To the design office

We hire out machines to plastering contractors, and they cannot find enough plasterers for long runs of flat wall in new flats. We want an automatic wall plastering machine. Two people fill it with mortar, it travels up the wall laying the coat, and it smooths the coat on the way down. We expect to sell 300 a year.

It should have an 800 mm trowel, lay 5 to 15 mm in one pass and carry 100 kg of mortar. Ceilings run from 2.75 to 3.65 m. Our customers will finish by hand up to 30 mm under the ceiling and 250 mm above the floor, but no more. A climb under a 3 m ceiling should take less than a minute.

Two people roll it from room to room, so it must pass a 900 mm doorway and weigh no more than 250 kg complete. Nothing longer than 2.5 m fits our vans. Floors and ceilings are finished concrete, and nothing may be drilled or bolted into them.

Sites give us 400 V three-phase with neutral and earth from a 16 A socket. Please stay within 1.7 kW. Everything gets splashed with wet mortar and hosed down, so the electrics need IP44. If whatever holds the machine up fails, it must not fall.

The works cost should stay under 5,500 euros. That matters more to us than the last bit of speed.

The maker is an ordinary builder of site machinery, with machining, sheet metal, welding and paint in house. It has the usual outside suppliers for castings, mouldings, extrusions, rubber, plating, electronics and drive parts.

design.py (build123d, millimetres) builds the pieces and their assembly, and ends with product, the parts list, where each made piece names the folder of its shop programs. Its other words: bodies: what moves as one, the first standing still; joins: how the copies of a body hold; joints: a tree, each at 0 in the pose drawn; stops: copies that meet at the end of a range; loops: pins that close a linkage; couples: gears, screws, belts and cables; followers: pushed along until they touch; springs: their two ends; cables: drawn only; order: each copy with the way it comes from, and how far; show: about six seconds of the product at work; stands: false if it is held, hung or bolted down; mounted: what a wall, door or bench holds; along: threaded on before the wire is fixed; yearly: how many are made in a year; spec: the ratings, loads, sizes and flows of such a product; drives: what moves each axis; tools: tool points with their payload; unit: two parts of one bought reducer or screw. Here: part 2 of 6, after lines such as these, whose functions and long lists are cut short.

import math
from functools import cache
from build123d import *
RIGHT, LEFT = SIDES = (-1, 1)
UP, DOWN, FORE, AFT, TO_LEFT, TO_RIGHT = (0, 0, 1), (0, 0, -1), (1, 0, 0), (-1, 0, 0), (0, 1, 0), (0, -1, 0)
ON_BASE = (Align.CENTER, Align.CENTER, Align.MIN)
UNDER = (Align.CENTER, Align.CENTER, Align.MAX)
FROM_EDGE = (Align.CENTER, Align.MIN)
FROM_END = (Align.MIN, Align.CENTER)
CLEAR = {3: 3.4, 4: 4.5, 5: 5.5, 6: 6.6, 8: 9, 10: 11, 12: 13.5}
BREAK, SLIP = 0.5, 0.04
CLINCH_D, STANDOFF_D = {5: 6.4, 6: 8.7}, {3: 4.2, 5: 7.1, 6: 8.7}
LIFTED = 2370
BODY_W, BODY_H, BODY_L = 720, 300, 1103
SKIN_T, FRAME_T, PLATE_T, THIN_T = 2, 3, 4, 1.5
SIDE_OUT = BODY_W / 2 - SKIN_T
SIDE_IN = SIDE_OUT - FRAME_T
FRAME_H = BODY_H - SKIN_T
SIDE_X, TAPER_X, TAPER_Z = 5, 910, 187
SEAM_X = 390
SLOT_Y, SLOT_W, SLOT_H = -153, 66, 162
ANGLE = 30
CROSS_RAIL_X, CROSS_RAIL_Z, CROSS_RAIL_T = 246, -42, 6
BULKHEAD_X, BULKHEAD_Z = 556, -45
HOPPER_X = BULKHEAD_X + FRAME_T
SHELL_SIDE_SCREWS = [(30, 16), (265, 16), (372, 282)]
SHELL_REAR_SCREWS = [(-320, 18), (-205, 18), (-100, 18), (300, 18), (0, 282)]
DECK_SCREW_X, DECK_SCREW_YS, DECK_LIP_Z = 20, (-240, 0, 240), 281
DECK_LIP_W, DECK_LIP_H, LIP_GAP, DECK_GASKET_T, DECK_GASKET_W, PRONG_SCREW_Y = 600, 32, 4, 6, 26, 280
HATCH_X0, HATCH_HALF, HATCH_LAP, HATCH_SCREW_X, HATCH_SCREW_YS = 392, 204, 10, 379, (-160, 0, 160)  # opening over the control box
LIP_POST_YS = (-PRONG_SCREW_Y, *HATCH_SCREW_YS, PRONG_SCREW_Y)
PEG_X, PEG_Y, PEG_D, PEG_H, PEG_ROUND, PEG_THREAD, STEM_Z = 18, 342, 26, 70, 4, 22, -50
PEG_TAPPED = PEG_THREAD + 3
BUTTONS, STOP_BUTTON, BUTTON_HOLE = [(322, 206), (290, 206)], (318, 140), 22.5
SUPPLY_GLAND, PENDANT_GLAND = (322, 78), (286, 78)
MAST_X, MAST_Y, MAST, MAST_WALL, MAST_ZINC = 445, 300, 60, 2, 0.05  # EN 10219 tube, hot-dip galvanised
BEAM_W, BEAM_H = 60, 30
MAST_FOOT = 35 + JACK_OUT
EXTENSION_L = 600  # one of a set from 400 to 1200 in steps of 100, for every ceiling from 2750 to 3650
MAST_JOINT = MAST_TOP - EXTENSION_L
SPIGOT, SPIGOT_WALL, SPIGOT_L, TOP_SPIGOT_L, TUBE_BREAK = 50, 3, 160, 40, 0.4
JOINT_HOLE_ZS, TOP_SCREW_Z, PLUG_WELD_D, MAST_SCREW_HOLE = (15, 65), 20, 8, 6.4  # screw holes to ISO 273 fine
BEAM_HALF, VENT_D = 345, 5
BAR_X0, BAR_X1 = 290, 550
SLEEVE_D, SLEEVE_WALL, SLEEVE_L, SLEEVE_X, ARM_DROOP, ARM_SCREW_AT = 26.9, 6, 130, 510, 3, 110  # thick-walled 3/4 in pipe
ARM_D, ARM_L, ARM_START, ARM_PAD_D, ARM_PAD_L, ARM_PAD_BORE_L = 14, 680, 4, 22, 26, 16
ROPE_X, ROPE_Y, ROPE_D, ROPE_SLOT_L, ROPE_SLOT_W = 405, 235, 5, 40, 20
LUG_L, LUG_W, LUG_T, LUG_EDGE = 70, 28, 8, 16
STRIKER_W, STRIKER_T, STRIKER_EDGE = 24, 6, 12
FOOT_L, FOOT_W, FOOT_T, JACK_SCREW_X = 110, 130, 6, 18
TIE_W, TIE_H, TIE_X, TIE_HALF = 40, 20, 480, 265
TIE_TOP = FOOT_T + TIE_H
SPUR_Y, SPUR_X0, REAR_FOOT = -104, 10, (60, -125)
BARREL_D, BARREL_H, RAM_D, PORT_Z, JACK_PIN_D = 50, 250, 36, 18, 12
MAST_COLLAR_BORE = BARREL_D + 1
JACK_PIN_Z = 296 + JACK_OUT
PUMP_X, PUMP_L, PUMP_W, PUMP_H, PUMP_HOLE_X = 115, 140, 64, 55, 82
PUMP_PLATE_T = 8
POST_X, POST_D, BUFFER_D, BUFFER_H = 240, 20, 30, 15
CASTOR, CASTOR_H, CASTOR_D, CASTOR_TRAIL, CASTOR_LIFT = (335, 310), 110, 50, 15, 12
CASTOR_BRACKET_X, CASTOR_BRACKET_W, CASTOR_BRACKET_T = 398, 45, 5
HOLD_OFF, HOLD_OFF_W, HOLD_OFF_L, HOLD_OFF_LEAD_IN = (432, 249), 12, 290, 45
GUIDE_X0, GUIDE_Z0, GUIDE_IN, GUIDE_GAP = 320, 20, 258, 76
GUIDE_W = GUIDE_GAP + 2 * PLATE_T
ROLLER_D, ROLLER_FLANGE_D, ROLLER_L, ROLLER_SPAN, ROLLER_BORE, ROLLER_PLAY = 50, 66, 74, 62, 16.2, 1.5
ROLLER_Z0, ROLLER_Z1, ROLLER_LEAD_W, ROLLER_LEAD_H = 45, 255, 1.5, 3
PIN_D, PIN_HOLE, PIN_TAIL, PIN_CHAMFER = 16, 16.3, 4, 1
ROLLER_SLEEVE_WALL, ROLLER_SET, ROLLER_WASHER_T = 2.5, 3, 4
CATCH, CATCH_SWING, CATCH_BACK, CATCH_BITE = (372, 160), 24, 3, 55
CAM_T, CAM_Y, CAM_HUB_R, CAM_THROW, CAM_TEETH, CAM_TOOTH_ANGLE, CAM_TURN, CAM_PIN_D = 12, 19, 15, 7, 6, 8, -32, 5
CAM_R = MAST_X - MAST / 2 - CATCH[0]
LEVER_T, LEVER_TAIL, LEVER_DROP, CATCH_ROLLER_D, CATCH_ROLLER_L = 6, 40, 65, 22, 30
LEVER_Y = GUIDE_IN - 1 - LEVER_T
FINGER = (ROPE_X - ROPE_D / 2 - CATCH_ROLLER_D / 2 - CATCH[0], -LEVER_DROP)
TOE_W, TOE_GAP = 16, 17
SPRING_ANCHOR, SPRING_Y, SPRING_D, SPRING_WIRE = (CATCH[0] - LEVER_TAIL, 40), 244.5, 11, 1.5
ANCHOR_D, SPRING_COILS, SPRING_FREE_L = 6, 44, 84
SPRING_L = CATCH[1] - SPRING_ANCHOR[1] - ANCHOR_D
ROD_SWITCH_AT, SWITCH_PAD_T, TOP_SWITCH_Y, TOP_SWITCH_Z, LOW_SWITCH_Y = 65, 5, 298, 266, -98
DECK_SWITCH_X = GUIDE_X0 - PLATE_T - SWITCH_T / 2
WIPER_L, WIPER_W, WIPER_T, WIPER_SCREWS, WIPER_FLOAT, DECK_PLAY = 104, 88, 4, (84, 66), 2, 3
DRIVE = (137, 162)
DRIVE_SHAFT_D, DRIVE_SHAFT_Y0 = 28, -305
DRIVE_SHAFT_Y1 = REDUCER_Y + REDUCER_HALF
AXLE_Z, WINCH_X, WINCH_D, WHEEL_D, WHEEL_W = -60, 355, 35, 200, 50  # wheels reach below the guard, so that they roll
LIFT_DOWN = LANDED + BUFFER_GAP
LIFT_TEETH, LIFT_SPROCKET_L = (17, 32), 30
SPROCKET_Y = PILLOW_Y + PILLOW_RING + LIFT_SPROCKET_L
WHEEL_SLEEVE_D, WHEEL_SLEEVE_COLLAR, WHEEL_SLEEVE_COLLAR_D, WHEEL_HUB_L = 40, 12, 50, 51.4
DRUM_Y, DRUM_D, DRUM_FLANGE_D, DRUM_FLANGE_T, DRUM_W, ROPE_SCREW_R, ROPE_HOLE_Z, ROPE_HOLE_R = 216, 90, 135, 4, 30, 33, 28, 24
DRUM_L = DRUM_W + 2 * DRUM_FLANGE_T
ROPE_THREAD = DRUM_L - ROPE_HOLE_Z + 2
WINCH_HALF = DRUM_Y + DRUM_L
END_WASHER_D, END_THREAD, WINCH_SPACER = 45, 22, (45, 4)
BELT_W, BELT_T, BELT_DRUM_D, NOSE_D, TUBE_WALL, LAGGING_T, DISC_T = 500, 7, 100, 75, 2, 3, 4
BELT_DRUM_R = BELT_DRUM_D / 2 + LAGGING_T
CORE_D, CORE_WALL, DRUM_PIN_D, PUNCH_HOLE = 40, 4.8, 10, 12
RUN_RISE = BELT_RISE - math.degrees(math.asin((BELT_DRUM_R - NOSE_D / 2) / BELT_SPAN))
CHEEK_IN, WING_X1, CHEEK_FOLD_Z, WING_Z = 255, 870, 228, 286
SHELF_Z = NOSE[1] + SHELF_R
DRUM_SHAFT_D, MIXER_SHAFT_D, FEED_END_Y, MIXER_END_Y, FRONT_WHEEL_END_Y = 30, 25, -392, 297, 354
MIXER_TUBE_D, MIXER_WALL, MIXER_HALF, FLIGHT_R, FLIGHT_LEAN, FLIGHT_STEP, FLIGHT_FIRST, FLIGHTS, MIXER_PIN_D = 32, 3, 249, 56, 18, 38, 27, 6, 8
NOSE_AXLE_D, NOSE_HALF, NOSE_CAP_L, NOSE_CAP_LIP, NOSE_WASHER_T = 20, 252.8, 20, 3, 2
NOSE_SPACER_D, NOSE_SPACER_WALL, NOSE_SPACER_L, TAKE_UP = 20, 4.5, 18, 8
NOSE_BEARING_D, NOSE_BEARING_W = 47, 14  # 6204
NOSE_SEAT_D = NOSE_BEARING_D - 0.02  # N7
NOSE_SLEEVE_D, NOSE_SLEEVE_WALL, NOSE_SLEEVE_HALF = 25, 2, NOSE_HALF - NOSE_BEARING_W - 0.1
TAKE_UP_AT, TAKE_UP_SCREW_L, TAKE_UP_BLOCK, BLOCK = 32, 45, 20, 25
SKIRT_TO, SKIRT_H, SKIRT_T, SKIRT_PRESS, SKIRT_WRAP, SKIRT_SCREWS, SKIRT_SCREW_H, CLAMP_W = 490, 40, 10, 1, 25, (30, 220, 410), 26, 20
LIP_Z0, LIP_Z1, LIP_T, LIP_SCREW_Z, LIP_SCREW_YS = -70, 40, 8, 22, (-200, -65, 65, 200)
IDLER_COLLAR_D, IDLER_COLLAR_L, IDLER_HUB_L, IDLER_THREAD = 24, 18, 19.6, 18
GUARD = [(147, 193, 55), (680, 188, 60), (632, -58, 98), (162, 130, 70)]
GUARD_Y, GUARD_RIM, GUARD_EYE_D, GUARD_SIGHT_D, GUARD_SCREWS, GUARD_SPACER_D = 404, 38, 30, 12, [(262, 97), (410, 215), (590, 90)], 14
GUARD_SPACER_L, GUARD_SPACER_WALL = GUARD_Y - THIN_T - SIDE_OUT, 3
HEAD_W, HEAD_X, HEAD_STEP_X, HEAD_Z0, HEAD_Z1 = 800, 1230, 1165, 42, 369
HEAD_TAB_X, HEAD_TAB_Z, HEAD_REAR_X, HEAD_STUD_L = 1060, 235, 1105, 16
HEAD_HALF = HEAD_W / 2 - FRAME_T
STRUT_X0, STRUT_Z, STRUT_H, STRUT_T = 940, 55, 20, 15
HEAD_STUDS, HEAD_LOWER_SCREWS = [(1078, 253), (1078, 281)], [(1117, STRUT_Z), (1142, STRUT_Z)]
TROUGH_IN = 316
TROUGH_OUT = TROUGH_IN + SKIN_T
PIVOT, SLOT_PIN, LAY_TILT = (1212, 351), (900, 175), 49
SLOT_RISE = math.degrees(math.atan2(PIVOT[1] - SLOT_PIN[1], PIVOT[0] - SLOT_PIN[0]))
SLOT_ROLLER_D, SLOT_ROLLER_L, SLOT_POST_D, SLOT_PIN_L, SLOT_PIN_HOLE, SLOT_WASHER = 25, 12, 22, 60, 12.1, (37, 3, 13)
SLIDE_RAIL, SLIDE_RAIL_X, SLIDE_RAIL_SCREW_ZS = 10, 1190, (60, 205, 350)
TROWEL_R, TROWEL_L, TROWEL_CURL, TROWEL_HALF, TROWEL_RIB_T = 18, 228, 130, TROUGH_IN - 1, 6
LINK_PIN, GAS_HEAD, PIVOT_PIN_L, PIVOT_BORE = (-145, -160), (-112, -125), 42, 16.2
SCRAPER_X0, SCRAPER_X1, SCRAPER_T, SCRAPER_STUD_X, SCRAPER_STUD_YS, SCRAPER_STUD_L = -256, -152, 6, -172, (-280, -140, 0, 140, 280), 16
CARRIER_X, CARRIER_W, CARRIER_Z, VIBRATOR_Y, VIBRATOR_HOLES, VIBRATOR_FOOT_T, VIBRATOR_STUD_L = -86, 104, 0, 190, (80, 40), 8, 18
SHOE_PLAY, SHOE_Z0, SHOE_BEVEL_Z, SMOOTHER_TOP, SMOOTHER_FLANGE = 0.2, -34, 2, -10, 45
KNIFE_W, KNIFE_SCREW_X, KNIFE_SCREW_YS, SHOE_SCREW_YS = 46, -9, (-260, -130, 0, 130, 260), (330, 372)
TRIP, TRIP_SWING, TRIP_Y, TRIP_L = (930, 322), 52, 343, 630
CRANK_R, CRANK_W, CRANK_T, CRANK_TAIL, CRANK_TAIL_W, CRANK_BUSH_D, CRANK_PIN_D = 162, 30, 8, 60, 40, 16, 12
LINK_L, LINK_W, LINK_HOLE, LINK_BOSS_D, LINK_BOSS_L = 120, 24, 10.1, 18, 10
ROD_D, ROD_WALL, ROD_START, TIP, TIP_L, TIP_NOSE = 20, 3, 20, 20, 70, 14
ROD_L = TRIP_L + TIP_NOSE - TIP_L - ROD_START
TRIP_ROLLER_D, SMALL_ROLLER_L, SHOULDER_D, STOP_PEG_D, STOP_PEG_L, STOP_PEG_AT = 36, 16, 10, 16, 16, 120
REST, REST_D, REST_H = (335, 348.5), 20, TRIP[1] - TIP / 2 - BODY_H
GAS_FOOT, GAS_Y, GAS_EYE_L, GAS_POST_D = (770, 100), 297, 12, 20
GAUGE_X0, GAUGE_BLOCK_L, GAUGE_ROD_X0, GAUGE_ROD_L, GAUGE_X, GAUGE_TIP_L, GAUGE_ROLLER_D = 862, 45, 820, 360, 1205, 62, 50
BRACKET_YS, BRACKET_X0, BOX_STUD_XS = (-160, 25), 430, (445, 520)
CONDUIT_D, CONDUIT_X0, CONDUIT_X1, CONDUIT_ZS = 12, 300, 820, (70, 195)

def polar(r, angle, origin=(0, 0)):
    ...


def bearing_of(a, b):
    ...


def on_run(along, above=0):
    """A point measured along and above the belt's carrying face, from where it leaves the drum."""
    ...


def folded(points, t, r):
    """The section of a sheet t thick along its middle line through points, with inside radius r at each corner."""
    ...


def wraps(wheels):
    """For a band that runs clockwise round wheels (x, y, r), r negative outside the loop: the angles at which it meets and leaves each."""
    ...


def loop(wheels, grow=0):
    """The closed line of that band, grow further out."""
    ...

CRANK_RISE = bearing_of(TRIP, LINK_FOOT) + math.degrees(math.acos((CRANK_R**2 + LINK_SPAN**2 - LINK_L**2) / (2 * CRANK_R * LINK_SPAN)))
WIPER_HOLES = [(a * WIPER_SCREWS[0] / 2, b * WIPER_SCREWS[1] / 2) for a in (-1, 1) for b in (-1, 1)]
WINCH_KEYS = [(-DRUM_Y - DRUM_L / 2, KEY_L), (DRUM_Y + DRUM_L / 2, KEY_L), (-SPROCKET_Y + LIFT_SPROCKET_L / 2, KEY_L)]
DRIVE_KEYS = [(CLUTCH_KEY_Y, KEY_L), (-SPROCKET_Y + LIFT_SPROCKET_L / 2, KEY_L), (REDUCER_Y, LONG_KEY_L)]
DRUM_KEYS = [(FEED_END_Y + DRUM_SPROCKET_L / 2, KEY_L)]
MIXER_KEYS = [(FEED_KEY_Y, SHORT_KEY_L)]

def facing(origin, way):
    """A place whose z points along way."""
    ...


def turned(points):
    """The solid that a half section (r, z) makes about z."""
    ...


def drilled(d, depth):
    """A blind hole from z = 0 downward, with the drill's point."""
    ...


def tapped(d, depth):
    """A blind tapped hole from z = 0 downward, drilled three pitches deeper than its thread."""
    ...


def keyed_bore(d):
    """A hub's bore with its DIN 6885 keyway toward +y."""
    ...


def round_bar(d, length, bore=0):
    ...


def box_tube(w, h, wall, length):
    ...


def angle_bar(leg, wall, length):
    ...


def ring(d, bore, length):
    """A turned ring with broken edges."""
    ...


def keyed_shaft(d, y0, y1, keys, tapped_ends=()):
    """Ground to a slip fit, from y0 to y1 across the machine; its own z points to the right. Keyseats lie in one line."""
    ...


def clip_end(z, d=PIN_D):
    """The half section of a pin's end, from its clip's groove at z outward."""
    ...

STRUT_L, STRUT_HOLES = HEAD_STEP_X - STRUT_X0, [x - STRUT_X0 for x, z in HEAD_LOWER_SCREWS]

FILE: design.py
def make_strut():
    with BuildPart() as bar:
        Box(STRUT_L, STRUT_H, STRUT_T, align=(Align.MIN, Align.CENTER, Align.CENTER))
        with Locations(*[(x, 0, STRUT_T / 2) for x in STRUT_HOLES]):
            Hole(4)
    return bar.part


GAUGE_BORE, FRONT_TIE = 16.5, (BLOCK, BLOCK, 2 * SIDE_IN)


def make_gauge_block():
    with BuildPart() as block:
        Box(BLOCK, BLOCK, GAUGE_BLOCK_L, align=ON_BASE)
        Hole(GAUGE_BORE / 2)
    return block.part


def make_front_tie():
    """Braces the side plates over the gauge blocks"""
    return vented_tube(*FRONT_TIE)


def make_take_up_block():
    """Its screw pushes the nose roller out to tension the belt"""
    with BuildPart() as block:
        Box(TAKE_UP_BLOCK, TAKE_UP_BLOCK, TAKE_UP_BLOCK)
        Hole(4)
    return block.part


def make_stop_peg():
    return round_bar(STOP_PEG_D, STOP_PEG_L)


BRACKET_HOLES = [(ANGLE / 2 + 2, 0, x - BRACKET_X0) for x in BOX_STUD_XS]


def make_box_bracket():
    """Shelf arm of the control box"""
    with BuildPart() as bar:
        add(angle_bar(ANGLE, FRAME_T, BULKHEAD_X - BRACKET_X0))
        with Locations(*[facing(at, TO_LEFT) for at in BRACKET_HOLES]):
            Cylinder(3.5, FRAME_T, align=ON_BASE, mode=Mode.SUBTRACT)
    return bar.part


def make_conduit():
    """Leads the cable of the vibrators or the rod switch past the hopper"""
    return round_bar(CONDUIT_D, CONDUIT_X1 - CONDUIT_X0, CONDUIT_D - 2 * THIN_T)


# ---------------------------------------------------------------- covers


def make_rear_shell():
    half, mid = (BODY_W - SKIN_T) / 2, SKIN_T / 2
    with BuildPart() as shell:
        extrude(folded([(SEAM_X, -half), (mid, -half), (mid, half), (SEAM_X, half)], SKIN_T, SKIN_T), FRAME_H, dir=UP)
        with BuildSketch(Plane.YZ):
            with Locations((SLOT_Y, 0)):
                RectangleRounded(SLOT_W, 2 * SLOT_H, 2)
            with Locations(*BUTTONS, STOP_BUTTON):
                Circle(BUTTON_HOLE / 2)
            with Locations(SUPPLY_GLAND):
                Circle(10.2)
            with Locations(PENDANT_GLAND):
                Circle(6.2)
            with Locations(*SHELL_REAR_SCREWS):
                Circle(CLEAR[6] / 2 + 0.2)
        extrude(amount=SKIN_T, mode=Mode.SUBTRACT)
        with BuildSketch(Plane.XZ):
            with Locations(*SHELL_SIDE_SCREWS):
                SlotCenterToCenter(2, 7)
        extrude(amount=BODY_W, both=True, mode=Mode.SUBTRACT)
        with BuildSketch(Plane.XZ):  # slides past the feed drive, behind the guard
            with Locations((SEAM_X, DRIVE[1])):
                RectangleRounded(2 * (SEAM_X - DRIVE[0] + 35), 72, 8)
            with Locations((SEAM_X, 120)):
                RectangleRounded(2 * (SEAM_X - GUARD_SCREWS[0][0] + 16), 80, 8)
        extrude(amount=BODY_W, mode=Mode.SUBTRACT)
    return shell.part


def mast_opening(play):
    """The hole for a mast, with a notch toward -y for the heads of its joint screws."""
    with BuildSketch() as hole:
        RectangleRounded(MAST + 2 * play, MAST + 2 * play, 2 * MAST_WALL + play)
        with Locations((0, -MAST / 2)):
            RectangleRounded(14 + 2 * play, 9 + 2 * play, 2)
    return hole.sketch


DECK_LIP_X = HOPPER_X + LIP_GAP


def drip_edge(z, y0, y1):
    """The front of a cover that lies at z, bent down over the bulkhead."""
    top, lip = z + SKIN_T / 2, DECK_LIP_X + SKIN_T / 2
    return extrude(Plane.XZ.offset(-y0) * folded([(BULKHEAD_X, top), (lip, top), (lip, BODY_H - DECK_LIP_H)], SKIN_T, SKIN_T), y1 - y0, dir=TO_LEFT, mode=Mode.PRIVATE)


def make_deck():
    with BuildPart() as deck:
        with BuildSketch(Plane.XY.offset(FRAME_H)):
            RectangleRounded(BULKHEAD_X, BODY_W, 4, align=FROM_END)
            with Locations((BULKHEAD_X, 0)):
                RectangleRounded(2 * (BULKHEAD_X - HATCH_X0), 2 * HATCH_HALF, 4, mode=Mode.SUBTRACT)
            with Locations(*[Location((MAST_X, s * MAST_Y), 90 - 90 * s) for s in SIDES]):
                add(mast_opening(DECK_PLAY), mode=Mode.SUBTRACT)
                with Locations(*WIPER_HOLES):
                    Circle(STANDOFF_D[5] / 2, mode=Mode.SUBTRACT)
            with Locations(*[(ROPE_X, s * ROPE_Y) for s in SIDES]):
                SlotOverall(ROPE_SLOT_L, ROPE_SLOT_W, rotation=90, mode=Mode.SUBTRACT)
            with Locations(*[(PEG_X, s * PEG_Y) for s in SIDES]):
                Circle(CLEAR[10] / 2, mode=Mode.SUBTRACT)
            with Locations(*[(DECK_SCREW_X, y) for y in DECK_SCREW_YS]):
                SlotCenterToCenter(2, 7, mode=Mode.SUBTRACT)
            with Locations((DECK_SWITCH_X, TOP_SWITCH_Y)):
                Circle(7.5, mode=Mode.SUBTRACT)
            with Locations(*[(HATCH_SCREW_X, y) for y in HATCH_SCREW_YS]):
                Circle(CLINCH_D[6] / 2, mode=Mode.SUBTRACT)
            with Locations(*[(REST[0], s * REST[1]) for s in SIDES]):
                Circle(CLINCH_D[5] / 2, mode=Mode.SUBTRACT)
        extrude(amount=SKIN_T)
        add([drip_edge(FRAME_H, *sorted((s * HATCH_HALF, s * DECK_LIP_W / 2))) for s in SIDES])
        with BuildSketch(Plane.YZ.offset(DECK_LIP_X)):
            with Locations(*[(s * PRONG_SCREW_Y, DECK_LIP_Z) for s in SIDES]):
                Circle(3.5)
        extrude(amount=SKIN_T, mode=Mode.SUBTRACT)
    return deck.part


def make_deck_hatch():
    """Gives the control box free while the masts stand"""
    rear = HATCH_SCREW_X - 10
    with BuildPart() as hatch:
        with BuildSketch(Plane.XY.offset(BODY_H)):
            with Locations((rear, 0)):
                RectangleRounded(BULKHEAD_X - rear, 2 * (HATCH_HALF + HATCH_LAP), 4, align=FROM_END)
            with Locations(*[(HATCH_SCREW_X, y) for y in HATCH_SCREW_YS]):
                SlotCenterToCenter(2, 7, mode=Mode.SUBTRACT)
        extrude(amount=SKIN_T)
        add(drip_edge(BODY_H, 1 - HATCH_HALF, HATCH_HALF - 1))
        with BuildSketch(Plane.YZ.offset(DECK_LIP_X)):
            with Locations(*[(y, DECK_LIP_Z) for y in HATCH_SCREW_YS]):
                Circle(3.5)
        extrude(amount=SKIN_T, mode=Mode.SUBTRACT)
    return hatch.part


def strip(length, width, t, holes, d):
    """A flat strip about its middle, with a row of holes."""
    with BuildPart() as part:
        with BuildSketch():
            RectangleRounded(length, width, 2)
            with Locations(*[(x, 0) for x in holes]):
                Circle(d / 2, mode=Mode.SUBTRACT)
        extrude(amount=t)
    return part.part


def make_deck_gasket():
    """Drawn free: the covers press it down to their standoffs."""
    return strip(DECK_LIP_W, DECK_GASKET_W, DECK_GASKET_T, LIP_POST_YS, 10)


def wiper_sheet(t, play, hole):
    with BuildPart() as sheet:
        with BuildSketch():
            RectangleRounded(WIPER_L, WIPER_W, 8)
            add(mast_opening(play), mode=Mode.SUBTRACT)
            with Locations(*WIPER_HOLES):
                Circle(hole / 2, mode=Mode.SUBTRACT)
        extrude(amount=t)
    return sheet.part


def make_mast_wiper():
    """Floats round its standoffs, and so follows the mast."""
    return wiper_sheet(WIPER_T, 0, STANDOFF_D[5] + 2 * WIPER_FLOAT)


def make_wiper_retainer():
    return wiper_sheet(THIN_T, DECK_PLAY, CLEAR[5])


def make_corner_peg():
    with BuildPart() as peg:
        Cylinder(PEG_D / 2, PEG_H, align=ON_BASE)
        chamfer(peg.edges().sort_by(Axis.Z)[0], BREAK)
        fillet(peg.edges().sort_by(Axis.Z)[-1], PEG_ROUND)
        with Locations(facing((0, 0, 0), DOWN)):
            add(tapped(10, PEG_TAPPED), mode=Mode.SUBTRACT)
    return peg.part


def make_guard_face():
    with BuildPart() as face:
        with BuildSketch():
            add(Face(loop(GUARD)))
            with Locations(DRIVE):
                Circle(GUARD_EYE_D / 2, mode=Mode.SUBTRACT)
            with Locations(*GUARD_SCREWS):
                Circle(3.5, mode=Mode.SUBTRACT)
        extrude(amount=THIN_T)
    return face.part


def make_guard_rim():
    """Rolled from one strip; its seam lies in the middle of the sloping lower run."""
    low, rear = (polar(r, angle, (x, y)) for (x, y, r), angle in ((GUARD[2], wraps(GUARD)[2][1]), (GUARD[3], wraps(GUARD)[3][0])))
    with BuildPart() as rim:
        with BuildSketch():
            add(Face(loop(GUARD)))
            add(Face(loop(GUARD, -THIN_T)), mode=Mode.SUBTRACT)
            with Locations(polar(math.dist(low, rear) / 2, bearing_of(low, rear), low)):
                Rectangle(0.5, 10, rotation=bearing_of(low, rear), mode=Mode.SUBTRACT)
        extrude(amount=GUARD_RIM)
    return rim.part


def make_guard_spacer():
    return round_bar(GUARD_SPACER_D, GUARD_SPACER_L, GUARD_SPACER_D - 2 * GUARD_SPACER_WALL)


# ---------------------------------------------------------------- guides and catches


def make_guide_roller():
    """Its flanges are bevelled inside, and so ride over a step at the mast's joint."""
    end, span, tread, flange, bore = ROLLER_L / 2, ROLLER_SPAN / 2, ROLLER_D / 2, ROLLER_FLANGE_D / 2, ROLLER_BORE / 2
    half = [(bore, end - BREAK), (bore + BREAK, end), (flange - BREAK, end), (flange, end - BREAK), (flange, span + ROLLER_LEAD_W), (flange - ROLLER_LEAD_H, span), (tread, span)]
    return turned([(r, -z) for r, z in half] + half[::-1])


def make_roller_sleeve():
    """A guide roller runs on it; its bolt clamps it between the guide plates."""
    return round_bar(PIN_D, GUIDE_GAP, PIN_D - 2 * ROLLER_SLEEVE_WALL)


CAM_PIN_ZS = [MAST_Y + a * CAM_Y - LEVER_Y for a in (-1, 1)]
CATCH_GROOVE_Z = GUIDE_IN + GUIDE_W - LEVER_Y + 0.2


def make_catch_shaft():
    with BuildPart() as shaft:
        add(turned([(0, 0), (PIN_D / 2 - BREAK, 0), (PIN_D / 2, BREAK), *clip_end(CATCH_GROOVE_Z)]))
        with Locations(*[facing((0, 0, z), TO_LEFT) for z in CAM_PIN_ZS]):
            Hole(CAM_PIN_D / 2)
    return shaft.part


CAM_BORE, CAM_GULLET_R, CAM_GULLET_DEPTH = 16.1, 3, 2
CAM_CENTRE = polar(CAM_THROW, -90 - CATCH_SWING - CAM_TURN)
CAM_GULLETS = [(k + 1 - CAM_TEETH / 2) * CAM_TOOTH_ANGLE for k in range(CAM_TEETH - 1)]
CAM_GULLET_AT = CAM_R + CAM_GULLET_R - CAM_GULLET_DEPTH


def cam_blank():
    """Its face is an arc about CAM_CENTRE, which rises at under 10 degrees and so wedges itself on a wet mast too."""
    ends = [(*polar(CAM_R + 4, way * CAM_TEETH * CAM_TOOTH_ANGLE / 2, CAM_CENTRE), 1) for way in (1, -1)]
    with BuildPart() as blank:
        with BuildSketch():
            add(Face(loop([(0, 0, CAM_HUB_R), *ends])))
            with Locations(CAM_CENTRE):
                Circle(CAM_R, mode=Mode.INTERSECT)
        extrude(amount=CAM_T / 2, both=True)
    return blank.part


def make_catch_cam():
    """Stands 3 clear of the mast until the rope slackens, and then bites next to a corner, where the tube is stiff."""
    with BuildPart() as cam:
        add(cam_blank())
        with Locations(*[polar(CAM_GULLET_AT, angle, CAM_CENTRE) for angle in CAM_GULLETS]):
            Cylinder(CAM_GULLET_R, CAM_T, mode=Mode.SUBTRACT)
        Hole(CAM_BORE / 2)
        with Locations(facing((0, 0, 0), TO_LEFT)):
            Hole(CAM_PIN_D / 2)
    return cam.part


def make_catch_lever():
    """At the bottom its toe lies against a post on the base, which keeps the cams off when the ropes slacken, but lets the slack-rope switch open."""
    toe = (HOLD_OFF[0] - HOLD_OFF_W / 2 - TOE_GAP - TOE_W / 2 - CATCH[0], FINGER[1])
    with BuildPart() as lever:
        with BuildSketch():
            Circle(14)
            with Locations((-LEVER_TAIL / 2, 0)):
                SlotCenterToCenter(LEVER_TAIL, 20)
            SlotCenterPoint((FINGER[0] / 2, FINGER[1] / 2), FINGER, CATCH_ROLLER_D - 2)
            SlotCenterPoint(((FINGER[0] + toe[0]) / 2, toe[1]), toe, TOE_W)
            Circle(PIN_HOLE / 2, mode=Mode.SUBTRACT)
            with Locations((-LEVER_TAIL, 0)):
                Circle(ANCHOR_D / 2, mode=Mode.SUBTRACT)
            with Locations(FINGER):
                Circle(4, mode=Mode.SUBTRACT)
        extrude(amount=LEVER_T / 2, both=True)
    return lever.part


SMALL_ROLLER_BORE, END_PLAY = 10.2, 0.4


def make_catch_roller():
    return ring(CATCH_ROLLER_D, SMALL_ROLLER_BORE, CATCH_ROLLER_L - END_PLAY)


def make_catch_spring():
    """A tension spring, hooked into the necks of its pins; coils and hooks are drawn as a tube"""
    return round_bar(SPRING_D, SPRING_L, SPRING_D - 2 * SPRING_WIRE)


# ---------------------------------------------------------------- lift drive


def make_winch_shaft():
    return keyed_shaft(WINCH_D, -WINCH_HALF, WINCH_HALF, WINCH_KEYS, (-WINCH_HALF, WINCH_HALF))


def make_drive_shaft():
    """From the reducer's hollow shaft to the clutch"""
    return keyed_shaft(DRIVE_SHAFT_D, DRIVE_SHAFT_Y0, DRIVE_SHAFT_Y1, DRIVE_KEYS, (DRIVE_SHAFT_Y1,))


ROPE_HOLE_D = 5.5


def make_rope_drum():
    """The rope's tail sits in a radial hole, under a set screw. The flanges stand 1.5 rope diameters above the third layer."""
    barrel, flange, bore = DRUM_D / 2, DRUM_FLANGE_D / 2, WINCH_D / 2
    near = [(bore, BREAK), (bore + BREAK, 0), (flange - BREAK, 0), (flange, BREAK), (flange, DRUM_FLANGE_T), (barrel, DRUM_FLANGE_T)]
    with BuildPart() as drum:
        add(turned(near + [(r, DRUM_L - z) for r, z in near[::-1]]))
        extrude(keyed_bore(WINCH_D), DRUM_L, mode=Mode.SUBTRACT)
        with Locations(facing((0, -barrel, ROPE_HOLE_Z), TO_RIGHT)):
            add(drilled(ROPE_HOLE_D, barrel - ROPE_HOLE_R), mode=Mode.SUBTRACT)
        with Locations((0, -ROPE_SCREW_R, DRUM_L)):
            add(tapped(8, ROPE_THREAD), mode=Mode.SUBTRACT)
    return drum.part


SLEEVE_BORE, WHEEL_SLEEVE_L = WINCH_D + 0.2, DRUM_Y - SPROCKET_Y


def make_wheel_sleeve():
    """A rear wheel runs on it, between its collar and the drum"""
    bore, seat, collar = SLEEVE_BORE / 2, WHEEL_SLEEVE_D / 2, WHEEL_SLEEVE_COLLAR_D / 2
    return turned([(bore, 0), (collar - BREAK, 0), (collar, BREAK), (collar, WHEEL_SLEEVE_COLLAR), (seat, WHEEL_SLEEVE_COLLAR), (seat, WHEEL_SLEEVE_L - BREAK), (seat - BREAK, WHEEL_SLEEVE_L), (bore, WHEEL_SLEEVE_L)])


def make_winch_spacer():
    """Stands on the left where the sprocket does on the right."""
    d, wall = WINCH_SPACER
    return round_bar(d, LIFT_SPROCKET_L, d - 2 * wall)


def make_end_washer():
    return round_bar(END_WASHER_D, PLATE_T, CLEAR[10])


# ---------------------------------------------------------------- feed


def cross_drilled(body, d):
    with BuildPart() as part:
        add(body)
        with Locations(facing((0, 0, 0), TO_LEFT)):
            Hole(d / 2)
    return part.part


def pinned_tube(d, wall, length, hole):
    """About its middle, where it is drilled across."""
    return cross_drilled(Pos(0, 0, -length / 2) * round_bar(d, length, d - 2 * wall), hole)


def make_drum_shaft():
    """Slides in from the side, through wheels, bearings and drum."""
    return cross_drilled(keyed_shaft(DRUM_SHAFT_D, FEED_END_Y, FRONT_WHEEL_END_Y, DRUM_KEYS, (FRONT_WHEEL_END_Y,)), DRUM_PIN_D)


def make_drum_core():
    return pinned_tube(CORE_D, CORE_WALL, BELT_W, DRUM_PIN_D)


def make_drum_tube():
    """The pin is driven through its holes."""
    return pinned_tube(BELT_DRUM_D, TUBE_WALL, BELT_W, PUNCH_HOLE)


def make_drum_disc():
    return round_bar(BELT_DRUM_D - 2 * TUBE_WALL - 0.4, DISC_T, CORE_D + 0.4)


NOSE_TUBE_L, NOSE_CAP_D, NOSE_CAP_BORE = 2 * (NOSE_HALF - NOSE_CAP_LIP), NOSE_D - 2 * TUBE_WALL - 0.4, 40


def make_nose_tube():
    return round_bar(NOSE_D, NOSE_TUBE_L, NOSE_D - 2 * TUBE_WALL)


def make_nose_cap():
    """Plugs the nose roller's tube, and seats a 6204 bearing."""
    seat, bore, plug, lip = NOSE_SEAT_D / 2, NOSE_CAP_BORE / 2, NOSE_CAP_D / 2, NOSE_D / 2
    return turned([(bore, -NOSE_CAP_L), (plug - 1, -NOSE_CAP_L), (plug, 1 - NOSE_CAP_L), (plug, -NOSE_CAP_LIP), (lip, -NOSE_CAP_LIP), (lip, 0), (seat + BREAK, 0), (seat, -BREAK), (seat, -NOSE_BEARING_W), (bore, -NOSE_BEARING_W)])


def make_nose_axle():
    """A ground bar, tapped at both ends."""
    with BuildPart() as axle:
        Cylinder((NOSE_AXLE_D - SLIP) / 2, 2 * CHEEK_IN)
        chamfer(axle.edges().filter_by(GeomType.CIRCLE), BREAK)
        with Locations(facing((0, 0, CHEEK_IN), UP), facing((0, 0, -CHEEK_IN), DOWN)):
            add(tapped(10, END_THREAD), mode=Mode.SUBTRACT)
    return axle.part


def make_nose_sleeve():
    """Keeps the bearings' inner rings apart"""
    return round_bar(NOSE_SLEEVE_D, 2 * NOSE_SLEEVE_HALF, NOSE_SLEEVE_D - 2 * NOSE_SLEEVE_WALL)


def make_nose_spacer():
    """Under the axle's screw, outside the cheek, where the take-up screw pushes on it."""
    return round_bar(NOSE_SPACER_D, NOSE_SPACER_L, NOSE_SPACER_D - 2 * NOSE_SPACER_WALL)


def make_mixer_shaft():
    return cross_drilled(keyed_shaft(MIXER_SHAFT_D, FEED_END_Y, MIXER_END_Y, MIXER_KEYS), MIXER_PIN_D)


def make_mixer_tube():
    return pinned_tube(MIXER_TUBE_D, MIXER_WALL, 2 * MIXER_HALF, MIXER_PIN_D)


def make_mixer_flight():
    """Half a turn of the screw. Flat halves lean on the tube in turn, in place of a helical flight"""
    wide, high = MIXER_TUBE_D / 2 + 1.6, MIXER_TUBE_D / 2 + 0.3
    with BuildPart() as flight:
        with BuildSketch():
            with BuildLine():
                ThreePointArc((FLIGHT_R, 0), (0, FLIGHT_R), (-FLIGHT_R, 0))
                Line((-FLIGHT_R, 0), (-wide, 0))
                ThreePointArc((-wide, 0), (0, high), (wide, 0))
                Line((wide, 0), (FLIGHT_R, 0))
            make_face()
        extrude(amount=FRAME_T / 2, both=True)
    return flight.part


IDLER_GROOVE_Z = IDLER_COLLAR_L + IDLER_HUB_L + END_PLAY


def make_idler_stud():
    r, collar = PIN_D / 2, IDLER_COLLAR_D / 2
    with BuildPart() as stud:
        add(turned([(0, 0), (collar - BREAK, 0), (collar, BREAK), (collar, IDLER_COLLAR_L), (r, IDLER_COLLAR_L), *clip_end(IDLER_GROOVE_Z)]))
        with Locations(facing((0, 0, 0), DOWN)):
            add(tapped(10, IDLER_THREAD), mode=Mode.SUBTRACT)
    return stud.part


def make_side_skirt():
    """From where the belt leaves the drum. It is pressed onto the belt, and its tail follows the drum to the rear lip."""
    r = BELT_DRUM_R + BELT_T - SKIRT_PRESS
    bend = (-r * math.tan(math.radians(SKIRT_WRAP / 2)), -SKIRT_PRESS)
    tail = polar(bend[0] - 4, SKIRT_WRAP, bend)
    on_lip = [((HOPPER_X + LIP_T - on_run(0, above)[0]) / math.cos(math.radians(RUN_RISE)), above) for above in (SKIRT_H, tail[1] + 3)]
    rise = math.radians(RUN_RISE)
    under_shelf = [(SKIRT_TO, (SHELF_Z - on_run(SKIRT_TO)[1]) / math.cos(rise)), ((SHELF_Z - on_run(0, SKIRT_H)[1]) / math.sin(rise), SKIRT_H)]
    with BuildPart() as skirt:
        with BuildSketch() as outline:
            Polygon(tail, bend, (SKIRT_TO, -SKIRT_PRESS), *under_shelf, *on_lip, align=None)
            fillet(outline.vertices().sort_by_distance((*bend, 0))[0], r)
            with Locations(*[(along, SKIRT_SCREW_H) for along in SKIRT_SCREWS]):
                Circle(4, mode=Mode.SUBTRACT)
        extrude(amount=SKIRT_T / 2, both=True)
    return skirt.part


def make_skirt_clamp():
    return strip(SKIRT_SCREWS[2] - SKIRT_SCREWS[0] + 30, CLAMP_W, FRAME_T, [along - SKIRT_SCREWS[1] for along in SKIRT_SCREWS], 7)


def make_rear_lip():
    """Drawn straight: the belt on the drum presses its end back by 2."""
    with BuildPart() as lip:
        with BuildSketch():
            with Locations((0, LIP_Z0)):
                RectangleRounded(2 * CHEEK_IN - 1, LIP_Z1 - LIP_Z0, 2, align=FROM_EDGE)
            with Locations(*[(y, LIP_SCREW_Z) for y in LIP_SCREW_YS]):
                Circle(3.5, mode=Mode.SUBTRACT)
        extrude(amount=LIP_T)
    return lip.part


def make_lip_clamp():
    return strip(BELT_W - 20, CLAMP_W, FRAME_T, LIP_SCREW_YS, 7)


# ---------------------------------------------------------------- head, trowel and trip rods


def head_cheek(side):
    """A shoe of the slide runs in its step."""
    near, far, step = side * (SIDE_OUT + FRAME_T / 2), side * (HEAD_HALF + FRAME_T / 2), HEAD_STEP_X + FRAME_T / 2
    with BuildPart() as cheek:
        extrude(Plane.XY.offset(HEAD_Z0) * folded([(HEAD_TAB_X, near), (step, near), (step, far), (HEAD_X, far)], FRAME_T, FRAME_T), HEAD_Z1 - HEAD_Z0, dir=UP)
        with BuildSketch(Plane.XZ):
            Polygon((HEAD_TAB_X, HEAD_Z0), (HEAD_REAR_X, HEAD_Z0), (HEAD_REAR_X, TAPER_Z), (HEAD_TAB_X, HEAD_TAB_Z), align=None)
            with Locations(*HEAD_STUDS, *HEAD_LOWER_SCREWS):
                Circle(CLEAR[8] / 2)
            with Locations(*[(SLIDE_RAIL_X, z) for z in SLIDE_RAIL_SCREW_ZS]):
                Circle(CLEAR[5] / 2)
        extrude(amount=HEAD_W, both=True, mode=Mode.SUBTRACT)
    return cheek.part


def make_right_head_cheek():
    return head_cheek(RIGHT)


def make_left_head_cheek():
    return head_cheek(LEFT)

def make_slide_rail():
    """Keeps a shoe in its cheek"""
    with BuildPart() as rail:
        Box(SLIDE_RAIL, SLIDE_RAIL, HEAD_Z1 - HEAD_Z0, align=ON_BASE)
        with Locations(*[facing((0, SLIDE_RAIL / 2, z - HEAD_Z0), TO_LEFT) for z in SLIDE_RAIL_SCREW_ZS]):
            Hole(2.5)
    return rail.part


SHOE_X0, SHOE_X1, SHOE_OUT = HEAD_STEP_X + FRAME_T + SHOE_PLAY - PIVOT[0], TROWEL_R - SKIN_T, HEAD_HALF - 0.5
SHOE_SECTION = [(SHOE_X0, SHOE_Z0), (SHOE_X1 - SKIN_T, SHOE_Z0), (SHOE_X1, SHOE_Z0 + SKIN_T), (SHOE_X1, SHOE_BEVEL_Z), (SHOE_X1 + SHOE_BEVEL_Z - TROWEL_R, TROWEL_R), (SHOE_X0, TROWEL_R)]
SHOE_GROOVE_X, SHOE_GROOVE_W, SHOE_REBATE, SHOE_BORE_L, SHOE_THREAD = SLIDE_RAIL_X - PIVOT[0], SLIDE_RAIL + 2 * SHOE_PLAY, 2, PIVOT_PIN_L - 2, 18
SMOOTHER_Z, SMOOTHER_HALF = SHOE_Z0 - SKIN_T, SHOE_OUT
SHOE_YS, RAIL_NOTCH = [s * y for s in SIDES for y in SHOE_SCREW_YS], (26, 24)


def trowel_shoe(side):
    """Fills the cheek's step, carries a pivot of the trowel and goes on with its wedge to the full width"""
    with BuildPart() as shoe:
        with BuildSketch(Plane.XZ.offset(-side * TROUGH_IN)):
            Polygon(*SHOE_SECTION, align=None)
        extrude(amount=SHOE_OUT - TROUGH_IN, dir=(0, side, 0))
        with BuildSketch():
            with Locations((SHOE_GROOVE_X, side * SHOE_OUT)):
                Rectangle(SHOE_GROOVE_W, 2 * SLIDE_RAIL)
            with Locations((SHOE_X0, side * SHOE_OUT)):
                Rectangle(2 * SHOE_REBATE, 2 * SHOE_REBATE)
        extrude(amount=-SHOE_Z0, both=True, mode=Mode.SUBTRACT)
        with Locations(facing((0, side * TROUGH_IN, 0), (0, -side, 0))):
            add(drilled(PIVOT_BORE, SHOE_BORE_L), mode=Mode.SUBTRACT)
        with Locations(*[facing((KNIFE_SCREW_X, side * y, SHOE_Z0), DOWN) for y in SHOE_SCREW_YS]):
            add(tapped(5, SHOE_THREAD), mode=Mode.SUBTRACT)
    return shoe.part


def make_right_trowel_shoe():
    return trowel_shoe(RIGHT)


def make_left_trowel_shoe():
    return trowel_shoe(LEFT)


def make_smoothing_plate():
    """Joins the shoes and follows close under the trowel's nose."""
    face, low = TROWEL_R - SKIN_T / 2, SMOOTHER_Z + SKIN_T / 2
    with BuildPart() as plate:
        extrude(Plane.XZ * folded([(face, SHOE_BEVEL_Z), (face, low), (TROWEL_R - SMOOTHER_FLANGE, low)], SKIN_T, SKIN_T), SMOOTHER_HALF, both=True)
        with Locations((face, 0, SMOOTHER_TOP)):
            Box(SKIN_T, 2 * TROUGH_IN, TROWEL_R, align=ON_BASE, mode=Mode.SUBTRACT)
        with BuildSketch(Plane.XY.offset(SMOOTHER_Z)):
            with Locations(*[(KNIFE_SCREW_X, y) for y in (*KNIFE_SCREW_YS, *SHOE_YS)]):
                Circle(CLEAR[5] / 2)
            with Locations(*[(TROWEL_R - SMOOTHER_FLANGE, s * SMOOTHER_HALF) for s in SIDES]):
                RectangleRounded(*RAIL_NOTCH, 2)
        extrude(amount=SKIN_T, mode=Mode.SUBTRACT)
    return plate.part


KNIFE_HALF, KNIFE_LAND, KNIFE_BEVEL = HEAD_HALF - 1, 0.5, 25


def knife_blank():
    with BuildPart() as blank:
        with BuildSketch():
            Rectangle(KNIFE_W, 2 * KNIFE_HALF, align=(Align.MAX, Align.CENTER))
            with Locations(*[(KNIFE_SCREW_X - TROWEL_R, y) for y in (*KNIFE_SCREW_YS, *SHOE_YS)]):
                SlotCenterToCenter(4, CLEAR[5], mode=Mode.SUBTRACT)
            with Locations(*[(-SMOOTHER_FLANGE, s * SMOOTHER_HALF) for s in SIDES]):
                RectangleRounded(*RAIL_NOTCH, 2, mode=Mode.SUBTRACT)
        extrude(amount=SKIN_T)
    return blank.part


def make_smoothing_knife():
    """Its bevelled edge leads on the way down; slots set it to the smoothing face"""
    run = (SKIN_T - KNIFE_LAND) / math.tan(math.radians(KNIFE_BEVEL))
    with BuildPart() as knife:
        add(knife_blank())
        with BuildSketch(Plane.XZ):
            Polygon((0, KNIFE_LAND), (0, SKIN_T), (-run, SKIN_T), align=None)
        extrude(amount=KNIFE_HALF, both=True, mode=Mode.SUBTRACT)
    return knife.part


def make_trowel_plate():
    """About its pivot, round which its nose is rolled, so that it meets the wall at every tilt."""
    mid = TROWEL_R - SKIN_T / 2
    corner = (mid * math.tan(math.radians(TROWEL_CURL / 2)), mid)
    with BuildPart() as plate:
        extrude(Plane.XZ * folded([(-TROWEL_L, mid), corner, polar(corner[0] + 4, -TROWEL_CURL, corner)], SKIN_T, TROWEL_R - SKIN_T), TROWEL_HALF, both=True)
    return plate.part


def make_trowel_rib():
    """Reaches under the shelf. Its slot points at the pivot and rides on the slot pin, which tilts the trowel as its nose sinks"""
    top, rear, reach = TROWEL_R - SKIN_T, CARRIER_X - CARRIER_W / 2, SLOT_ROLLER_D / 2 + 11
    near, far = (polar(distance, SLOT_RISE + 180) for distance in (PIVOT[0] - SLOT_PIN[0] - 2, math.dist(PIVOT, SLOT_PIN) + 2))
    with BuildPart() as rib:
        with BuildSketch():
            Circle(top)
            Polygon((0, top), (rear, top), (rear, GAS_HEAD[1] + 8), (rear - 10, GAS_HEAD[1] - 2), polar(reach, 90, near), polar(reach, -60, near), polar(15, -90, LINK_PIN), polar(15, -35, LINK_PIN), (-36, -30), (0, -top), align=None)
            with Locations(LINK_PIN, GAS_HEAD):
                Circle(17)
            add(Face(loop([(*near, reach), (*far, reach)])))
            add(Face(loop([(*end, SLOT_ROLLER_D / 2 + 0.15) for end in (near, far)])), mode=Mode.SUBTRACT)
            Circle(PIN_D / 2 + 0.1, mode=Mode.SUBTRACT)
            with Locations(GAS_HEAD):
                Circle(GAS_POST_D / 2 + 0.1, mode=Mode.SUBTRACT)
            with Locations(LINK_PIN):
                Circle(LINK_HOLE / 2, mode=Mode.SUBTRACT)
        extrude(amount=TROWEL_RIB_T / 2, both=True)
    return rib.part


def make_vibrator_carrier():
    """A channel that makes a box of the plate, so that both ends rise together"""
    side, top, floor = (CARRIER_W - SKIN_T) / 2, TROWEL_R - SKIN_T, CARRIER_Z + SKIN_T / 2
    with BuildPart() as channel:
        extrude(Plane.XZ * folded([(-side, top), (-side, floor), (side, floor), (side, top)], SKIN_T, SKIN_T), TROWEL_HALF - TROWEL_RIB_T, both=True)
    return channel.part


def make_pivot_pin():
    r = PIN_D / 2
    return turned([(0, 0), (r, 0), (r, PIVOT_PIN_L - PIN_CHAMFER), (r - PIN_CHAMFER, PIVOT_PIN_L), (0, PIVOT_PIN_L)])


GAS_BOSS_L, SLOT_ROLLER_BORE = TROWEL_HALF - GAS_Y, CRANK_PIN_D + 0.1


def make_gas_spring_boss():
    return round_bar(GAS_POST_D, GAS_BOSS_L, 8)


def make_slot_roller():
    return ring(SLOT_ROLLER_D, SLOT_ROLLER_BORE, SLOT_ROLLER_L - END_PLAY)


def make_scraper():
    """While the trowel lays, it lies on belt and shelves and peels the mortar off them"""
    with BuildPart() as blade:
        with BuildSketch():
            with Locations((SCRAPER_X0, 0)):
                RectangleRounded(SCRAPER_X1 - SCRAPER_X0, 2 * TROWEL_HALF + 1, 2, align=FROM_END)
            with Locations(*[(SCRAPER_STUD_X, y) for y in SCRAPER_STUD_YS]):
                Circle(3.5, mode=Mode.SUBTRACT)
        extrude(amount=SCRAPER_T)
    return blade.part


def make_scraper_clamp():
    return strip(2 * TROWEL_HALF - 20, 2 * (SCRAPER_X1 - SCRAPER_STUD_X), SKIN_T, SCRAPER_STUD_YS, 6)


PRESS, BUSH_LEAD_IN = 0.06, 0.3


def flanged_bush(bore, d, length, flange_d, flange_t):
    """Pressed into a reamed hole of d; its flange stands on z = 0."""
    r = (d + PRESS) / 2
    return turned([(bore / 2, -length), (r - BUSH_LEAD_IN, -length), (r, BUSH_LEAD_IN - length), (r, 0), (flange_d / 2, 0), (flange_d / 2, flange_t), (bore / 2, flange_t)])


CRANK_BUSH = (CRANK_PIN_D + 0.1, CRANK_BUSH_D, CRANK_T - 0.2, 22, SIDE_IN - TRIP_Y - CRANK_T / 2 - 0.2)
CRANK_SPACER = (16, 1.5, TRIP_Y - CRANK_T / 2 - TROUGH_OUT - END_PLAY)


def make_crank_bush():
    return flanged_bush(*CRANK_BUSH)


def make_crank_spacer():
    d, wall, length = CRANK_SPACER
    return round_bar(d, length, d - 2 * wall)


def make_trowel_link():
    """From the crank's end to the trowel's rib"""
    with BuildPart() as link:
        with BuildSketch():
            SlotCenterPoint((LINK_L / 2, 0), (LINK_L, 0), LINK_W)
            Circle(LINK_HOLE / 2, mode=Mode.SUBTRACT)
            with Locations((LINK_L, 0)):
                Circle(CLEAR[8] / 2, mode=Mode.SUBTRACT)
        extrude(amount=CRANK_T / 2, both=True)
    return link.part


def make_link_boss():
    """Seats the link's lower pin close to the trowel's rib"""
    return round_bar(LINK_BOSS_D, LINK_BOSS_L, 8)


def make_trip_crank():
    end = polar(CRANK_R, CRANK_RISE)
    with BuildPart() as crank:
        with BuildSketch():
            SlotCenterPoint((end[0] / 2, end[1] / 2), end, CRANK_W)
            with Locations((-CRANK_TAIL / 2, 0)):
                Rectangle(CRANK_TAIL, CRANK_TAIL_W)
            Circle(CRANK_TAIL_W / 2)
            with Locations((-CRANK_TAIL, 0)):
                Rectangle(CRANK_TAIL - ROD_START, ROD_D + 0.3, align=FROM_END, mode=Mode.SUBTRACT)
            Circle(CRANK_BUSH_D / 2, mode=Mode.SUBTRACT)
            with Locations(end):
                Circle(4, mode=Mode.SUBTRACT)
        extrude(amount=CRANK_T / 2, both=True)
    return crank.part


def make_trip_rod():
    return round_bar(ROD_D, ROD_L, ROD_D - 2 * ROD_WALL)


def make_rod_tip():
    """About its roller's axis, with the rod toward +x."""
    with BuildPart() as tip:
        with Locations((-TIP_NOSE, 0, 0)):
            Box(TIP_L, TIP, TIP, align=(Align.MIN, Align.CENTER, Align.CENTER))
        Hole(4)
    return tip.part


def make_trip_roller():
    return ring(TRIP_ROLLER_D, SMALL_ROLLER_BORE, SMALL_ROLLER_L - END_PLAY)


GAUGE_THREAD = 26


def make_gauge_tip():
    """About its roller's axis, with the thread for the gauge rod toward -x."""
    with BuildPart() as tip:
        with Locations((TIP_NOSE - GAUGE_TIP_L, 0, 0)):
            Box(GAUGE_TIP_L, BLOCK, BLOCK, align=(Align.MIN, Align.CENTER, Align.CENTER))
        Hole(4)
        with Locations(facing((TIP_NOSE - GAUGE_TIP_L, 0, 0), AFT)):
            add(tapped(16, GAUGE_THREAD), mode=Mode.SUBTRACT)
    return tip.part


def make_gauge_roller():
    return ring(GAUGE_ROLLER_D, SMALL_ROLLER_BORE, SMALL_ROLLER_L - END_PLAY)


# ---------------------------------------------------------------- masts, top frame and base


def mast_tube(size, wall, length, holes, d):
    """Square tube with chamfered ends and holes in its +y wall, the one that faces the other mast. Its weld seam lies in the wall opposite."""
    with BuildPart() as tube:
        add(box_tube(size, size, wall, length))
        chamfer([edge for end in tube.faces().filter_by(Plane.XY) for edge in end.outer_wire().edges()], TUBE_BREAK)
        with Locations(*[facing((0, size / 2, z), TO_LEFT) for z in holes]):
            Cylinder(d / 2, wall, align=UNDER, mode=Mode.SUBTRACT)
    return tube.part


MAST_L, MAST_PIN_Z = MAST_JOINT - MAST_FOOT, JACK_PIN_Z - MAST_FOOT
MAST_HOLES, EXTENSION_HOLES = [MAST_L - z for z in JOINT_HOLE_ZS], [EXTENSION_L - TOP_SCREW_Z]
SPIGOT_HOLES, TOP_SPIGOT_HOLES = [SPIGOT_L / 2 - z for z in JOINT_HOLE_ZS], [TOP_SPIGOT_L - TOP_SCREW_Z]


def make_mast():
    """Its cross pin stays in it, and comes to rest on the jack's ram when the mast is let down through the carriage."""
    with BuildPart() as mast:
        add(mast_tube(MAST, MAST_WALL, MAST_L, MAST_HOLES, MAST_SCREW_HOLE))
        with Locations(facing((0, 0, MAST_PIN_Z), TO_LEFT)):
            Cylinder(JACK_PIN_D / 2, MAST, mode=Mode.SUBTRACT)
    return mast.part


def make_mast_collar():
    """Welded under the mast, it guides this on the jack's barrel, which the tube's bore and weld bead clear"""
    with BuildPart() as collar:
        with BuildSketch():
            RectangleRounded(MAST - 2 * BREAK, MAST - 2 * BREAK, 2 * MAST_WALL - BREAK)
            Circle(MAST_COLLAR_BORE / 2, mode=Mode.SUBTRACT)
        extrude(amount=PLATE_T)
    return collar.part


def make_mast_extension():
    """Its spigot is plug-welded into its foot, in a jig that centres it between the running faces."""
    with BuildPart() as extension:
        add(mast_tube(MAST, MAST_WALL, EXTENSION_L, EXTENSION_HOLES, MAST_SCREW_HOLE))
        with Locations(*[facing((0, MAST / 2, z), TO_LEFT) for z in JOINT_HOLE_ZS]):
            Cylinder(PLUG_WELD_D / 2, MAST_WALL, align=UNDER, mode=Mode.SUBTRACT)
    return extension.part


def make_joint_spigot():
    """Clear of three walls and their weld bead; two screws draw it against the mast's fourth, and line the extension up."""
    return mast_tube(SPIGOT, SPIGOT_WALL, SPIGOT_L, SPIGOT_HOLES, CLINCH_D[6])


def make_top_spigot():
    """Welded to the beam on its three free sides."""
    return mast_tube(SPIGOT, SPIGOT_WALL, TOP_SPIGOT_L, TOP_SPIGOT_HOLES, CLINCH_D[6])


def vented_tube(w, h, length):
    """Frame tube with a vent hole for welding in the middle of its +y wall."""
    with BuildPart() as tube:
        add(box_tube(w, h, MAST_WALL, length))
        with Locations(facing((0, h / 2, length / 2), TO_LEFT)):
            Cylinder(VENT_D / 2, MAST_WALL, align=UNDER, mode=Mode.SUBTRACT)
    return tube.part


TOP_BEAM, CEILING_BAR = (BEAM_W, BEAM_H, 2 * BEAM_HALF), (BEAM_W, BEAM_H, BAR_X1 - BAR_X0)
BASE_TIE, BASE_SPUR = (TIE_W, TIE_H, 2 * TIE_HALF), (TIE_W, TIE_H, TIE_X - TIE_W / 2 - SPUR_X0)


def make_top_beam():
    return vented_tube(*TOP_BEAM)


def make_ceiling_bar():
    """Bears on the ceiling; a trip roller runs along its underside."""
    return vented_tube(*CEILING_BAR)


def make_bar_cap():
    with BuildPart() as cap:
        with BuildSketch():
            RectangleRounded(BEAM_W - 1, BEAM_H - 1, 3.5)
        extrude(amount=SKIN_T)
    return cap.part


def make_arm_sleeve():
    with BuildPart() as sleeve:
        add(round_bar(SLEEVE_D, SLEEVE_L, SLEEVE_D - 2 * SLEEVE_WALL))
        with Locations(facing((0, 0, ARM_SCREW_AT), FORE)):
            Cylinder(3, SLEEVE_D, align=ON_BASE, mode=Mode.SUBTRACT)
    return sleeve.part


def make_wall_arm():
    return round_bar(ARM_D, ARM_L)


def make_rope_lug():
    with BuildPart() as lug:
        with BuildSketch():
            with Locations((-LUG_EDGE, 0)):
                RectangleRounded(LUG_L, LUG_W, 6, align=FROM_END)
            Circle(CLEAR[8] / 2, mode=Mode.SUBTRACT)
        extrude(amount=LUG_T)
    return lug.part


def make_striker_plate():
    """Carries the screw that strikes the top switch"""
    with BuildPart() as plate:
        with BuildSketch():
            with Locations((0, -STRIKER_EDGE)):
                Rectangle(STRIKER_W, BEAM_HALF - TOP_SWITCH_Y + STRIKER_EDGE, align=FROM_EDGE)
            Circle(CLEAR[8] / 2, mode=Mode.SUBTRACT)
        extrude(amount=STRIKER_T)
    return plate.part


COUNTERSINK_D = 13.6


def make_foot_plate():
    with BuildPart() as foot:
        with BuildSketch():
            RectangleRounded(FOOT_L, FOOT_W, 15)
        extrude(amount=FOOT_T)
        with Locations(*[facing((a * JACK_SCREW_X, 0, 0), DOWN) for a in (-1, 1)]):
            CounterSinkHole(CLEAR[6] / 2, COUNTERSINK_D / 2, counter_sink_angle=90)
    return foot.part


def make_base_tie():
    return vented_tube(*BASE_TIE)


def make_base_spur():
    return vented_tube(*BASE_SPUR)


def make_pump_plate():
    with BuildPart() as plate:
        with BuildSketch():
            with Locations((0, 14)):
                RectangleRounded(2 * PUMP_HOLE_X + 30, PUMP_W + 36, 8)
            with Locations(*[(a * PUMP_HOLE_X, 0) for a in (-1, 1)]):
                Circle(4, mode=Mode.SUBTRACT)
        extrude(amount=PUMP_PLATE_T)
    return plate.part


POST_L, POST_THREAD = LIFTED - LIFT_DOWN + CROSS_RAIL_Z - BUFFER_H - TIE_TOP, 16


def make_buffer_post():
    with BuildPart() as post:
        Cylinder(POST_D / 2, POST_L, align=ON_BASE)
        with Locations((0, 0, POST_L)):
            add(tapped(8, POST_THREAD), mode=Mode.SUBTRACT)
    return post.part


def make_castor_bracket():
    """About its castor's stud."""
    upright, top = CASTOR_BRACKET_X - CASTOR[0] - CASTOR_BRACKET_T / 2, CASTOR_BRACKET_T / 2
    with BuildPart() as bracket:
        extrude(Plane.XZ * folded([(upright, FOOT_T - CASTOR_H), (upright, top), (-18, top)], CASTOR_BRACKET_T, CASTOR_BRACKET_T), CASTOR_BRACKET_W / 2, both=True)
        Hole(CLEAR[12] / 2)
    return bracket.part
